To: Design
Subject: 2 m folding rule, kick-off

Carpenters and fitters want a 2 m folding rule that they can carry in a trouser pocket, open in seconds and hold out across a gap without a helper. We make measuring tools and plan 500,000 of these a year.

What it must do:
- Measure 2,000 mm end to end when open, to European accuracy class III, which allows 1.4 mm either way at this length.
- Show every millimetre along both edges of both faces, over the whole open length.
- Fold to a block no larger than 280 x 40 x 20 mm, to suit the pocket.
- Weigh no more than 130 g.
- Lock itself when straight and when folded. At angles between, a single section must stay where it is put.
- Stay open when held out level by its first section, on edge or flat, without folding or breaking.
- Let a joint be unlocked by hand with no more than 3 N, pushing 200 mm from its pivot.
- Lie closed when folded, with no gap over 0.5 mm between neighbouring sections.
- Serve as a short straightedge when folded, so no hardware may stand out from the edges or the outer faces.
- Survive 10,000 openings of every joint.
- Work on building sites from -10 to +40 °C, in dust and light rain. The ends are set against the work and get knocked.

Limits in our plant:
- The assembly presses need clear access to both sides of a joint.
- There is no labour for fitting or matching joints one by one. Every joint must come out right from unsorted pieces.

## Design

**Two targets that pull against each other**

The hardest load case is the open rule held out level on edge. At the 130 g limit, nine tenths of the mass hangs beyond the first joint, with its centre about 0.9 m out: 0.117 kg x 9.81 x 0.9 m = 1.0 N·m. The brief also wants a joint to unlock with 3 N at 200 mm, which is only 0.6 N·m. One joint cannot do both. A rule that folds under its own weight fails at its main job, so I design for holding and ask the buyer about a stiffer click.

Held flat, the same moment bends the sections through their thickness, where they are weakest.

**Ten sections of beech**

I put the pivots 200 mm apart. Ten sections give 2,000 mm, and the folded block is 200 + 2 x 24.5 = 249 mm long. Eight sections at 250 mm would fold to 299 mm with the same overhangs, over the 280 mm limit. Twelve would stack to 41 mm, over the 40 mm limit.

The slats are beech, painted white, with the grain lengthwise. They hold about 117 cm³ of material. In aluminium that alone would weigh 316 g. A common plastic grows about 0.08 mm per metre per degree, or 3.2 mm over this rule for 20 °C, more than twice the permitted error.

Each slat is 16 mm wide and 3.2 mm thick. At the full 20 mm width the rule would weigh nearly 140 g in average beech, before paint. At 3.8 mm thickness the stack would reach 40.25 mm.

**A lock that fits inside the wood**

Hinge clasps wrapped round the edges would spoil the straightedge, so the joint is sunk in the facing sides of two slats. A dimple running directly on wood would be simpler. But a catch pressing 50 N through its 1.8 x 1 mm top makes 28 MPa, at least twice what beech bears across the grain. The lock therefore runs steel on steel.

A spring plate in one slat carries two raised catches, 6 mm either side of the pivot. They drop into two windows in a catch plate on the other slat. After half a turn each catch finds the other window, so one pair of plates locks the joint both folded and straight.

At the catch plate's face a catch is 1.4 mm wide, the same as the window. Its sloped flanks therefore bear on both window edges and take out angular play. The top sweeps a 6.9 mm radius, which the 13.8 mm wide catch plate just carries. At 7 mm from the pivot the catches would need a 15.8 mm plate in a 16 mm slat.

**How hard it clicks**

I estimate 30 N per catch seated and 50 N after the 0.3 mm lift, to be tested. With friction of 0.2, a 55° flank multiplies the force by 1.628 / 0.714 = 2.28. Release then takes 2 x 50 N x 6 mm x 2.28 = 1.37 N·m. At a friction of 0.1 it still takes 2 x 50 N x 6 mm x 1.78 = 1.07 N·m. Flanks at 45° would release at 0.9 N·m, or 0.73 N·m at a friction of 0.1. A rule at the 130 g limit loads its first joint with 1.03 N·m, and would fold.

Between the locks, the catches slide on the flat. With friction of only 0.1 they still drag with 60 N·mm, against about 12 N·mm from one slat's weight.

**Keeping the folded block shut**

The spring plate pushes back with about 30 N at each end, 12 mm from the pivot, while the rivet pulls in the middle. If those ends bore on the pocket floor, the wood would bend outward. A 9 mm lever beyond the rivet's head, on a section of 26 mm⁴, slopes by 0.004, or about 0.8 mm at the far end of the slat.

A backing spring therefore lies behind the spring plate and carries its ends on two studs. It is bowed the opposite way, and the preload just flattens it, so at rest it bears on the wood only about 3 mm from the pivot. The catch plate has a slight bow for the same reason. The 0.75 mm studs also leave room for the spring plate to flex.

This costs depth. The pocket is 1.83 mm deep and leaves a 1.37 mm floor. It is narrow, with 3.1 mm of wood on each side. The wide catch plate needs only 0.45 mm, so its 0.95 mm side lips are shallow.

Four tangs on each plate press into 0.4 mm slits sawn along the grain. They carry the locking torque without screws.

**One rivet, set by a feeler**

A 2.5 mm rivet in C10C steel, zinc plated, joins each pair. Its 6 mm head is sunk in one slat and its neck is pressed into the wood. The hollow tail is rolled over an ISO 7089 M2.5 washer, the only bought piece, so the tail turns on steel. Rolling stops when the slats close on a feeler. Gap and preload then do not depend on the thickness of the wood, and no joint needs matching.

**Length, scale and ends**

The windows fit the catches lengthwise with 0.04 mm of play, so nine joints add 0.36 mm between pushed and pulled. Both pivot holes of an inner slat are drilled in one clamping, and I ask for a pitch within 0.1 mm. The scale is pressed and inked by a die set from the same holes; the program draws it as grooves 0.1 mm deep.

Bare wood would wear at the measuring faces. Each end gets a folded cap of 0.4 mm brass, sunk flush and hooked into the wood by a claw. The wood is cut short by the cap's thickness.

**Making five million slats**

Slats are planed, painted, sawn for the slits and routed, then lacquered to seal the cuts. Pocket corners keep a 1.5 mm cutter radius.

The spring plate, backing spring and catch plate are 0.5 mm C67S spring steel strip, formed soft in progressive dies, then hardened to 48 HRC and epoxy-coated black. The program lists C45 and paint in their place. This asks for one thickness, rounded corners and embossed catches and studs. Caps also come from a progressive die. Rivets are cold-headed.

**Order of assembly**

1. Fit the caps to the end slats and fold in their claws.
2. Press the catch plate into its slat.
3. Press the rivet into the facing slat, lay the backing spring over it, and press in the spring plate.
4. Oil the joint, lay the next slat over the rivet and drop in the washer.
5. Roll the tail down to the feeler, take the feeler out and gauge the closed joint.

Finished slats are swung aside so that the press reaches both ends of the rivet.

**Check against the brief**

Release of the model that follows waits for the changes and tests still open below and the buyer's answer on unlocking; the press gauge can come with the tooling.

- Length, 2,000 ± 1.4 mm: nominal met. Ten pitch errors of 0.1 mm and half the joint play add up to 1.18 mm. Where each plate settles in its slits adds to this; that and the effect of damp are to be tested.
- Every millimetre shown: met as drawn, but with a short second mark at each end. The cap covers the first mark at each end, so its die strikes that mark into both legs, at the cost of a punch. The mark is 0.2 mm wide, and at the slat's edge it has only 0.4 mm of flat brass between bend and rim, so samples must show that it reads clearly. Of the second mark the cap's seat leaves only the outer 1.4 mm, so the die must strike the rest too; the model lacks that yet. The open scale is otherwise unbroken. Numerals are not yet drawn.
- Folded size: met at nominal, 249 x 34.4 x 16.1 mm painted.
- Mass, 130 g: met in average beech, with 107 g specified. At 0.72 g/cm³ the bare rule comes to about 117 g, and its coats add about 6 g. Beech above about 0.78 g/cm³ would miss the limit, so the wood must be bought by density.
- Locks straight and folded, and a single section stays put between: met by the working above.
- Held out on edge: not yet shown, to be tested. The load is 0.85 N·m at 107 g and 1.03 N·m at 130 g, against a release estimated at 1.37 N·m, or 1.07 N·m at a friction of 0.1. That leaves 0.04 N·m at worst, and the spring force behind it is a guess; if it falls short, the springs must press harder. Also to be tested is whether the strip, which thins to about 0.3 mm on the 55° flanks, can be embossed that steeply without cracking. The first joints will ride partway up their catches and droop, and bedding of the wood may weaken the click with age.
- Held flat: to be tested. If one slat carries the whole moment at the pivot, 1,030 N·mm on a section modulus of 11.3 mm³ makes 91 MPa in the wood, against 110 MPa for clear beech. Pressure at the rivet's hole is near what beech bears across the grain.
- Unlocking, 3 N: missed on purpose, at about 6.8 N. Holding 1.03 N·m already takes 5.2 N at 200 mm, so I ask the buyer: will 8 N do? That leaves some room for the guessed spring force and friction.
- Gap, 0.5 mm: about 0.3 mm estimated at nominal. Missed on a joint riveted 0.1 mm too tight, which may stand 1.5 mm open, so the feeler setting matters. The riveting press therefore gauges every closed joint and rejects any over 0.5 mm, at the cost of some scrap. A trial run must show how much, as each reject takes the slats already joined with it.
- No hardware standing out: met at nominal sizes only. Heads, tails and caps are flush with the bare wood, so only the 0.05 mm of paint is to spare. The washer's standard lets it be 0.05 mm thicker, which uses all of that, so its counterbore must be deeper and the height of the rivet's head held.
- 10,000 openings: to be tested. Estimated peaks at the hole edges are 1,200 MPa in the spring plate and 1,500 MPa in the backing spring. Steel at 48 HRC breaks at about 1,550 MPa, so the backing spring's fatigue life must be worked out first, and its middle widened if that is too short.
- Site conditions: to be tested. Paint, lacquer, plating and oil are the only protection.
- Press access: met by the assembly order.
- No matching: to be tested, because the feeler has to hold every gap within about 0.05 mm.

Two more weak spots remain. The 1.37 mm floor is thin for routed wood, and over the rivet's head only 0.97 mm is left. The rivet's neck grips only about 0.65 mm of wood. If either gives way when the rule is held flat, the slats must be thicker.

design.py (build123d, millimetres) builds the pieces and their assembly, and ends with product, the parts list, where each made piece names the folder of its shop programs. Its other words: bodies: what moves as one, the first standing still; joins: how the copies of a body hold; joints: a tree, each at 0 in the pose drawn; flexible: thin and springy; order: each copy with the way it comes from, and how far; show: about six seconds of the product at work; set: formed after fitting; bends: pressed aside as the other moves; yearly: how many are made in a year; spec: the ratings, loads, sizes and flows of such a product.

FILE: design.py
"""Folding wooden rule, 2 m: ten beech slats, nine sunk steel detent joints, two brass end caps."""
from math import radians, tan

from build123d import *


# Slats: x along the grain from the middle of the pitch, y across, z through the thickness
SLATS, PITCH = 10, 200
WIDTH, THICK, GAP = 16, 3.2, 0.25  # bare wood; painted and lacquered, a slat is 3.3 and the gap 0.15
OVERHANG = 24.5  # the ends are arcs about the pivots
JOINTS, PIVOT_X = range(1, SLATS), PITCH // 2
SINK_D = 6.2  # counterbore for a rivet's head or washer
PIVOT_D, PIVOT_CHAMFER = 2.7, 0.15

# Graduation, along both edges of both faces, under the lacquer
TICK_LENGTHS = {100: WIDTH / 2, 10: 5.5, 5: 4.5, 1: 3.5}  # every so many mm: length from the edge
TICK_DEPTH, TICK_ANGLE = 0.1, 90
LAST_TICK = PIVOT_X + 23
ZERO_TICK = -PIVOT_X + 2  # the first one beyond the ends of the cap's arc
CATCH_TICK = PIVOT_X + 16  # the last one on a catch plate's face
SPRING_TICK = PIVOT_X - 18  # and on a spring plate's, where the next slat covers the rest

# Joint plates: the working face is z = 0
STRIP, PLATE_L, PLATE_R, WAIST_W = 0.5, 29, 0.4, 6
LEAF_L, LEAF_W = 17, 9.5  # the spring plate's wide middle
TRACK_L, TRACK_W = 14.4, 13.8  # the catch plate's, on which the catches ride
TANG_SPAN, TANG_W, TANG_DEPTH, TANG_BEND, TANG_TIP = LEAF_W, 5, 2.3, 0.75, 0.5
TANG_X, TANG_Y = (PLATE_L - TANG_W) / 2, (TANG_SPAN - STRIP) / 2
CATCH_X, CATCH_L, CATCH_W, CATCH_R = 6, 1.8, 1, 0.3  # flat top
CATCH_FLANK = 1 / tan(radians(55))  # flanks at 55 degrees: how far they run out for each mm of height
PROUD = 0.1  # the catch plate stands above the bare wood, the spring plate is level with it
# The leaf is made bowed by the preload and sits flat; it bends on by the lift as the catches climb out.
# Each catch presses with about 30 N seated and 50 N at the top, so at a friction of 0.2 a joint stays home to 0.8 Nm and lets go at 1.4
PRELOAD, LIFT = 0.3, 0.3
CATCH_H = GAP - PROUD + LIFT
CATCH_FOOT = CATCH_H * CATCH_FLANK
END_PLAY = 0.04  # the windows' ends fit the catches, so they and not the rivet keep the rule's length
WINDOW_L, WINDOW_W = CATCH_L + 2 * LIFT * CATCH_FLANK + END_PLAY, CATCH_W + 2 * LIFT * CATCH_FLANK

# Backing spring, behind the leaf: its face is z = 0
BACKING_L, ARM_W = 28.5, 4.5  # its middle is the leaf's
STUD_D, STUD_H = 1, 0.75  # the leaf rocks on two studs, in line with the middles of its tangs, and bends down between them
# The backing spring and the catch plate are made bowed, and the preload just flattens them. So they bear on the wood only at
# their inner bends, over the rivet's head and washer: the steel carries the span, and the slats stay straight
BEARING_X = 3
BACKING_BOW, CATCH_BOW = [(BEARING_X, 4.5), (7.5, 1.5)], [(BEARING_X, 1.5)]  # bends on each side: from the pivot, degrees

# Pockets
POCKET_R, SEAT_PLAY = 1.5, 0.3
LACQUER, PLATE_PAINT = 0.02, 0.015  # the seats are deeper by these coats
COATED = STRIP + 2 * PLATE_PAINT
CATCH_DEPTH = COATED + LACQUER - PROUD
SHALLOW, DEEP = 0.75, 2 * COATED + STUD_H + LACQUER  # clear of the leaf's ends, and under the backing spring
SPRING_SEATS = [(PLATE_L + 3, LEAF_W + SEAT_PLAY, SHALLOW),  # length, width, depth
                (PLATE_L - 2 * TANG_W, LEAF_W + SEAT_PLAY, DEEP), (BACKING_L + 2, ARM_W + SEAT_PLAY, DEEP)]
CATCH_SEATS = [(PLATE_L, TANG_SPAN + 1, CATCH_DEPTH),  # fits the plate's ends
               (TRACK_L + SEAT_PLAY, TRACK_W + SEAT_PLAY, CATCH_DEPTH)]
SLIT_W, SAW_D = STRIP - 0.1, 10  # a sawn slit along the grain grips each tang on both faces
SLIT_L, SLIT_DEPTH = TANG_W - 2, TANG_DEPTH + 0.1  # the flat of its floor; the depth is from the plate's face
MOUTH_DEPTH = STRIP + TANG_BEND  # a vee leads the tang in and clears its bend

# Semi-tubular rivet and its washer
HEAD_D, HEAD_R = 6, 0.2
HEAD_H, CURL_H = 0.4, 0.3  # the head and the rolled tail lie flush in their counterbores
WASHER_D, WASHER_BORE, WASHER_T = 6, 2.7, 0.5  # ISO 7089 M2.5
WASHER_SINK = WASHER_T + CURL_H
SHANK_D, BORE_D, BORE_L, CURL_D, TIP_LEAD = 2.5, 1.8, 0.8, 4, 0.15
NECK_D, NECK_L, NECK_R = PIVOT_D + 0.1, 0.8, 0.15  # knurled and tight in the wood
GRIP = 2 * THICK + GAP - HEAD_H - CURL_H
PLATE_HOLE = SHANK_D + 0.1  # the shank runs in the steel, clear of the wood

# End cap: the measuring face is x = 0
CAP_T, CAP_BEND = 0.4, 0.4
LEG_EDGE, LEG_MIDDLE = 1.2, 3.3  # the legs end in an arc
CAP_PLAY, TIP_CHAMFER = 0.1, 0.3
CLAW_W, CLAW_DEPTH = 4, 1.6  # on the inner leg
CLAW_X = LEG_MIDDLE + CAP_BEND  # its inner face, which bears on the wall of its slot
CLAW_SLOT_W, CLAW_SLOT_DEPTH, CLAW_VEE = 2, 1.8, 0.85  # the vee clears the claw's bend


def tick_length(x):
    """How far the tick at x reaches in from the edge."""
    return next(length for every, length in TICK_LENGTHS.items() if x % every == 0)


def graduation(first, last, face):
    """The grooves of the upper (1) or the lower face (-1), from one millimetre to another."""
    half = TICK_DEPTH * tan(radians(TICK_ANGLE / 2))
    grooves = []
    for length in TICK_LENGTHS.values():
        with BuildPart() as groove:
            with BuildSketch(Plane.XZ.offset(WIDTH / 2)):
                with Locations((0, face * THICK / 2)):
                    Polygon((-half, 0), (0, -face * TICK_DEPTH), (half, 0), align=None)
            extrude(amount=length, dir=(0, 1, 0))
            mirror(about=Plane.XZ)
        grooves += [Pos(X=x) * s for x in range(first, last + 1) if tick_length(x) == length for s in groove.solids()]
    return grooves


def plate_level(spring):
    """How far a plate's working face stands above the wood."""
    return 0 if spring else PROUD


def joint_recess(spring):
    """What a joint takes out of a slat: a plate's pocket from above, a counterbore from below.
    The rivet's head lies behind the spring plate, its washer behind the catch plate."""
    top, up = Plane.XY.offset(THICK / 2), (Align.CENTER, Align.CENTER, Align.MIN)
    level, sink = plate_level(spring), HEAD_H if spring else WASHER_SINK
    with BuildPart() as recess:
        for length, width, depth in SPRING_SEATS if spring else CATCH_SEATS:
            with BuildSketch(top):
                RectangleRounded(length, width, POCKET_R)
            extrude(amount=-depth)
        mouth = MOUTH_DEPTH - level
        for x, y in ((sx * TANG_X, sy * TANG_Y) for sx in (1, -1) for sy in (1, -1)):
            with BuildSketch(Plane((x, y, THICK / 2))):
                SlotCenterToCenter(TANG_W, 2 * mouth)
            extrude(amount=SLIT_W / 4 - mouth, taper=45)
            with BuildSketch(Plane.XZ.offset(-y)):
                with Locations((x, THICK / 2 + level - SLIT_DEPTH + SAW_D / 2)):
                    SlotCenterToCenter(SLIT_L, SAW_D)
            extrude(amount=SLIT_W / 2, both=True)
        Cylinder(PIVOT_D / 2, THICK)
        with Locations((0, 0, -THICK / 2)):
            Cylinder(SINK_D / 2, sink, align=up)
        if spring:
            with Locations((0, 0, sink - THICK / 2)):
                Cone(PIVOT_D / 2 + PIVOT_CHAMFER, PIVOT_D / 2, PIVOT_CHAMFER, align=up)
    return Pos(X=PIVOT_X) * recess.part


def leg_outline(play=0):
    """A leg of the cap, seen on the slat's face."""
    with BuildSketch() as leg:
        with BuildLine():
            arc = ThreePointArc((LEG_EDGE + play, -WIDTH / 2), (LEG_MIDDLE + play, 0), (LEG_EDGE + play, WIDTH / 2))
            Polyline(arc @ 1, (0, WIDTH / 2), (0, -WIDTH / 2), arc @ 0)
        make_face()
    return leg.sketch


def make_inner_slat():
    """A spring plate's pocket at one end, a catch plate's on the other face of the other end."""
    with BuildPart() as slat:
        with BuildSketch():
            SlotCenterToCenter(PITCH, 2 * OVERHANG)
            Rectangle(2 * PITCH, WIDTH, mode=Mode.INTERSECT)
        extrude(amount=THICK / 2, both=True)
        add(joint_recess(spring=True), mode=Mode.SUBTRACT)
        add(Rot(Y=180) * joint_recess(spring=False), mode=Mode.SUBTRACT)
        add(graduation(-LAST_TICK, SPRING_TICK, 1) + graduation(-CATCH_TICK, LAST_TICK, -1), mode=Mode.SUBTRACT)
    return slat.part


def end_slat(spring):
    """A joint at one end, the seat of a cap at the other."""
    tip = CAP_T - PIVOT_X  # the wood is short by the cap's thickness
    claw = Plane((CLAW_X - PIVOT_X, 0, THICK / 2))
    with BuildPart() as slat:
        with BuildSketch():
            SlotCenterToCenter(PITCH, 2 * OVERHANG)
            with Locations((tip, 0)):
                Rectangle(2 * PITCH, WIDTH, align=(Align.MIN, Align.CENTER), mode=Mode.INTERSECT)
        extrude(amount=THICK / 2, both=True)
        for side in (1, -1):  # rebates that sink the cap's legs flush
            with BuildSketch(Plane((-PIVOT_X, 0, side * THICK / 2))):
                add(leg_outline(CAP_PLAY))
            extrude(amount=-side * CAP_T, mode=Mode.SUBTRACT)
        chamfer(slat.faces().sort_by(Axis.X)[0].edges().filter_by(Axis.Y), TIP_CHAMFER)
        with BuildSketch(claw):
            with Locations((CLAW_SLOT_W / 2, 0)):
                SlotCenterToCenter(CLAW_W, CLAW_SLOT_W, rotation=90)
        extrude(amount=-CLAW_SLOT_DEPTH, mode=Mode.SUBTRACT)
        with BuildSketch(claw):
            SlotCenterToCenter(CLAW_W, 2 * CLAW_VEE, rotation=90)
        extrude(amount=-CAP_T - CAP_BEND, taper=45, mode=Mode.SUBTRACT)
        add(joint_recess(spring), mode=Mode.SUBTRACT)
        add(graduation(ZERO_TICK, SPRING_TICK if spring else CATCH_TICK, 1) + graduation(ZERO_TICK, LAST_TICK, -1), mode=Mode.SUBTRACT)
    return slat.part


def make_first_slat():
    return end_slat(spring=True)


def make_last_slat():
    return end_slat(spring=False)


def plate_body(length, width):
    """A strip with a wide middle, a pivot hole and four tangs, which lie along the grain and carry the torque."""
    with BuildPart() as body:
        with BuildSketch(Plane.YZ):
            RectangleRounded(TANG_SPAN, 4 * TANG_DEPTH, TANG_BEND + STRIP, align=(Align.CENTER, Align.MAX))
            offset(amount=-STRIP, mode=Mode.SUBTRACT)
            Rectangle(TANG_SPAN, 2 * TANG_DEPTH, mode=Mode.INTERSECT)
        extrude(amount=PLATE_L / 2, both=True)
        with BuildSketch():
            with GridLocations(0, WAIST_W + TANG_SPAN, 1, 2):
                RectangleRounded(PLATE_L - 2 * TANG_W, TANG_SPAN, PLATE_R)
        extrude(amount=-TANG_DEPTH, mode=Mode.SUBTRACT)
        chamfer(body.edges().filter_by(Axis.Y).group_by(Axis.Z)[0], TANG_TIP)
        with BuildSketch() as outline:
            Rectangle(length, width)
            chamfer(outline.vertices(), (width - WAIST_W) / 2)
            Rectangle(PLATE_L, WAIST_W)
            fillet(outline.vertices().filter_by(lambda v: abs(v.X) < TANG_X), PLATE_R)
        extrude(amount=-STRIP)
        Hole(PLATE_HOLE / 2)
    return body.part


def make_spring_plate():
    """A bow spring, drawn pressed flat as it sits; it bends toward the backing spring when the catches climb out of the windows."""
    with BuildPart() as plate:
        add(plate_body(LEAF_L, LEAF_W))
        for x in (-CATCH_X, CATCH_X):  # two embossed catches, hollow from behind
            for level, mode in ((0, Mode.ADD), (-STRIP, Mode.SUBTRACT)):
                with BuildSketch(Plane((x, 0, level))):
                    RectangleRounded(CATCH_L + 2 * CATCH_FOOT, CATCH_W + 2 * CATCH_FOOT, CATCH_R + CATCH_FOOT)
                with BuildSketch(Plane((x, 0, level + CATCH_H))):
                    RectangleRounded(CATCH_L, CATCH_W, CATCH_R)
                loft(ruled=True, mode=mode)
    return plate.part


def make_backing_spring():
    """A bow the other way, drawn pressed flat as it sits. It carries the leaf's ends; its arms reach the wood only in the click."""
    with BuildPart() as spring:
        with BuildSketch() as outline:
            Rectangle(LEAF_L, LEAF_W)
            chamfer(outline.vertices(), (LEAF_W - ARM_W) / 2)
            Rectangle(BACKING_L, ARM_W)
            fillet(outline.vertices(), PLATE_R)
        extrude(amount=-STRIP)
        Hole(PLATE_HOLE / 2)
        for level, mode in ((0, Mode.ADD), (-STRIP, Mode.SUBTRACT)):  # two embossed studs, hollow from behind
            with Locations((0, 0, level + STUD_H / 2)), GridLocations(2 * TANG_X, 0, 2, 1):
                Cone(STUD_D / 2 + STUD_H, STUD_D / 2, STUD_H, mode=mode)
    return spring.part


def make_catch_plate():
    """Drawn pressed flat as it sits. Its hole bears the rivet; its windows lock the joint folded and open, across and lengthwise."""
    with BuildPart() as plate:
        add(plate_body(TRACK_L, TRACK_W))
        with BuildSketch():
            with GridLocations(2 * CATCH_X, 0, 2, 1):
                RectangleRounded(WINDOW_L, WINDOW_W, PLATE_R)
        extrude(amount=-STRIP, mode=Mode.SUBTRACT)
    return plate.part


def make_rivet(rolled=True):
    """The head bears at z = 0. The hollow tail is rolled down until the slats close on a feeler as thick as the gap,
    so the thickness of the wood changes neither gap nor preload."""
    up, down = (Align.CENTER, Align.CENTER, Align.MIN), (Align.CENTER, Align.CENTER, Align.MAX)
    tail = CURL_H * (CURL_D ** 2 - BORE_D ** 2) / (SHANK_D ** 2 - BORE_D ** 2)  # before it is rolled
    with BuildPart() as rivet:
        Cylinder(HEAD_D / 2, HEAD_H, align=down)
        fillet(rivet.edges().sort_by(Axis.Z)[0], HEAD_R)
        Cylinder(NECK_D / 2, NECK_L, align=up)
        fillet(rivet.edges().filter_by(GeomType.CIRCLE).group_by(Axis.Z)[-2].sort_by(SortBy.RADIUS)[0], NECK_R)
        with Locations((0, 0, NECK_L)):  # leads the neck into the wood
            Cone(NECK_D / 2, SHANK_D / 2, NECK_R, align=up)
        Cylinder(SHANK_D / 2, GRIP, align=up)
        with Locations((0, 0, GRIP)):
            Cylinder(CURL_D / 2 if rolled else SHANK_D / 2, CURL_H if rolled else tail, align=up)
        chamfer(rivet.edges().sort_by(Axis.Z)[-1], TIP_LEAD)
        with Locations((0, 0, GRIP - BORE_L)):
            Cylinder(BORE_D / 2, BORE_L + tail, align=up, mode=Mode.SUBTRACT)
    return rivet.part


def make_washer():
    """Bought. The joint's springs keep it down on the wood, so the rivet's oiled tail turns on it, steel on steel."""
    with BuildPart() as washer:
        with BuildSketch():
            Circle(WASHER_D / 2)
            Circle(WASHER_BORE / 2, mode=Mode.SUBTRACT)
        extrude(amount=WASHER_T)
    return washer.part


def make_end_cap(closed=True):
    """A U over the slat's tip; after fitting, the claw on its inner leg is folded down tight against the wood."""
    with BuildPart() as cap:
        with BuildSketch(Plane.XZ):
            RectangleRounded(2 * LEG_MIDDLE, THICK, CAP_BEND + CAP_T, align=(Align.MIN, Align.CENTER))
            offset(amount=-CAP_T, mode=Mode.SUBTRACT)
        extrude(amount=WIDTH / 2, both=True)
        extrude(leg_outline(), amount=THICK / 2, both=True, mode=Mode.INTERSECT)
        with BuildSketch(Plane.XZ):
            with BuildLine():
                root, x = Vector(LEG_MIDDLE - CAP_T, (THICK - CAP_T) / 2), CLAW_X + CAP_T / 2
                path = FilletPolyline(root, (x, root.Y), (x, THICK / 2 - CLAW_DEPTH), radius=CAP_BEND + CAP_T / 2, mode=Mode.PRIVATE)
                add(path if closed else Line(root, root + (path.length, 0), mode=Mode.PRIVATE))
            trace(line_width=CAP_T)
        extrude(amount=CLAW_W / 2, both=True)
        add(graduation(1, 1, 1) + graduation(1, 1, -1), mode=Mode.SUBTRACT)  # the first millimetre, which the cap covers on the wood
    return cap.part


def slat_place(n):
    """Slat n, counted from the front, on its edge; every other one is turned end for end, the last one over."""
    turn = (90, 0, 0) if n == SLATS else (-90, 0, 0 if n % 2 else 180)
    return Location((0, (n - 1) * (THICK + GAP), WIDTH / 2), turn)


def joint_place(n):
    """The middle of the gap between slats n and n + 1, on their pivot, z toward the back."""
    return Location((PIVOT_X if n % 2 else -PIVOT_X, (n - 0.5) * (THICK + GAP), WIDTH / 2), (-90, 0, 0))


if __name__ == "__main__":
    inner_slat, end_cap, backing_spring = make_inner_slat(), make_end_cap(), make_backing_spring()
    spring_plate, catch_plate, rivet, washer = make_spring_plate(), make_catch_plate(), make_rivet(), make_washer()
    under_head = HEAD_H - THICK - GAP / 2
    assembly = Compound(children=[
        slat_place(1) * make_first_slat(),  # First slat-1
        *[slat_place(n) * inner_slat for n in range(2, SLATS)],  # Inner slat
        slat_place(SLATS) * make_last_slat(),  # Last slat-1
        *[slat_place(n) * Pos(X=-PIVOT_X) * end_cap for n in (1, SLATS)],  # End cap
        *[joint_place(n) * Pos(Z=-GAP / 2) * spring_plate for n in JOINTS],  # Spring plate
        *[joint_place(n) * Pos(Z=-GAP / 2 - COATED - STUD_H) * backing_spring for n in JOINTS],  # Backing spring
        *[joint_place(n) * Pos(Z=GAP / 2 - PROUD) * Rot(X=180) * catch_plate for n in JOINTS],  # Catch plate
        *[joint_place(n) * Pos(Z=under_head) * rivet for n in JOINTS],  # Rivet
        *[joint_place(n) * Pos(Z=under_head + GRIP - WASHER_T) * washer for n in JOINTS],  # Washer
    ])

# Each slat gets its cap, rivet, backing spring and plates, is laid on the one before, and is riveted to it over a washer.
# Each joint is oiled first, and the slats in front are swung aside for the anvil; here they stay folded
FRONT, BACK = [0, -1, 0], [0, 1, 0]
bodies, joins, joints, order = {}, [], [], []
for n in range(1, SLATS + 1):
    slat, cap = {1: ("First slat-1", "End cap-1"), SLATS: ("Last slat-1", "End cap-2")}.get(n, (f"Inner slat-{n - 1}", None))
    steps = [{"put": [slat]}]
    if cap:
        joins.append([cap, slat, "crimp"])  # closed on two faces and hooked by its claw, not gripping all round
        steps.append({"put": [cap], "from": [-1, 0, 0], "travel": 10})
    if n > 1:
        joins.append([f"Catch plate-{n - 1}", slat, "press"])
        steps.append({"put": [f"Catch plate-{n - 1}"], "from": FRONT, "travel": 10})
    if n < SLATS:
        joins += [[f"Spring plate-{n}", slat, "press"], [f"Rivet-{n}", slat, "press"]]
        steps.append({"put": [f"Rivet-{n}"], "from": FRONT, "travel": 10})
        steps.append({"put": [f"Backing spring-{n}"], "from": BACK, "travel": 10})
        steps.append({"put": [f"Spring plate-{n}"], "from": BACK, "travel": 10})
        joints.append({"name": f"joint {n}", "type": "hinge", "on": f"slat {n}", "moves": f"slat {n + 1}",  # turns all round
                       "at": list(joint_place(n).position), "axis": BACK, "lifted": True,
                       "holds_by": [f"Spring plate-{n}", f"Catch plate-{n}"]})
    bodies[f"slat {n}"] = [step["put"][0] for step in steps]
    if n == 1:
        order += steps
    else:
        bodies[f"slat {n}"].append(f"Washer-{n - 1}")
        order += [{"group": f"slat {n}", "steps": steps}, {"put": [f"@slat {n}"], "from": BACK, "travel": 15},
                  {"put": [f"Washer-{n - 1}"], "from": BACK, "travel": 10}]

WHITE = "#ece3d8 paint"
product = {
    "name": "Folding wooden rule, 2 m",
    "yearly": 500000,
    "pieces": {
        "First slat": {"folder": "first_slat", "material": "beech", "finish": WHITE},
        "Inner slat": {"folder": "inner_slat", "material": "beech", "finish": WHITE},
        "Last slat": {"folder": "last_slat", "material": "beech", "finish": WHITE},
        "End cap": {"folder": "end_cap", "material": "brass C260", "finish": "brass", "set": True},
        "Spring plate": {"folder": "spring_plate", "material": "steel C45", "finish": "black paint", "flexible": True},
        "Backing spring": {"folder": "backing_spring", "material": "steel C45", "finish": "black paint", "flexible": True},
        "Catch plate": {"folder": "catch_plate", "material": "steel C45", "finish": "black paint"},
        "Rivet": {"folder": "rivet", "material": "cold-heading steel C10C", "finish": "zinc steel", "set": True},
        "Washer": {"bought": "ISO7089 M2.5", "finish": "zinc steel"},
    },
    "bodies": bodies,
    "joins": joins,
    "joints": joints,
    "bends": [["Spring plate-1", "Catch plate-1"]],  # all nine leaves bend alike; only the first is listed
    "order": order,
    "show": [{"move": {"joint 1": 180, "joint 2": -180}, "seconds": 1.6},
             {"move": {"joint 3": 180, "joint 4": -180}, "seconds": 1},
             {"move": {"joint 5": 180, "joint 6": -180, "joint 7": 180, "joint 8": -180}, "seconds": 1},
             {"move": {"joint 9": 180}, "seconds": 0.8},
             {"move": {f"joint {n}": 0 for n in JOINTS}, "seconds": 1.8}],
    "spec": {"size": [PITCH + 2 * OVERHANG, SLATS * (THICK + GAP) - GAP, WIDTH], "grams": 107},
}
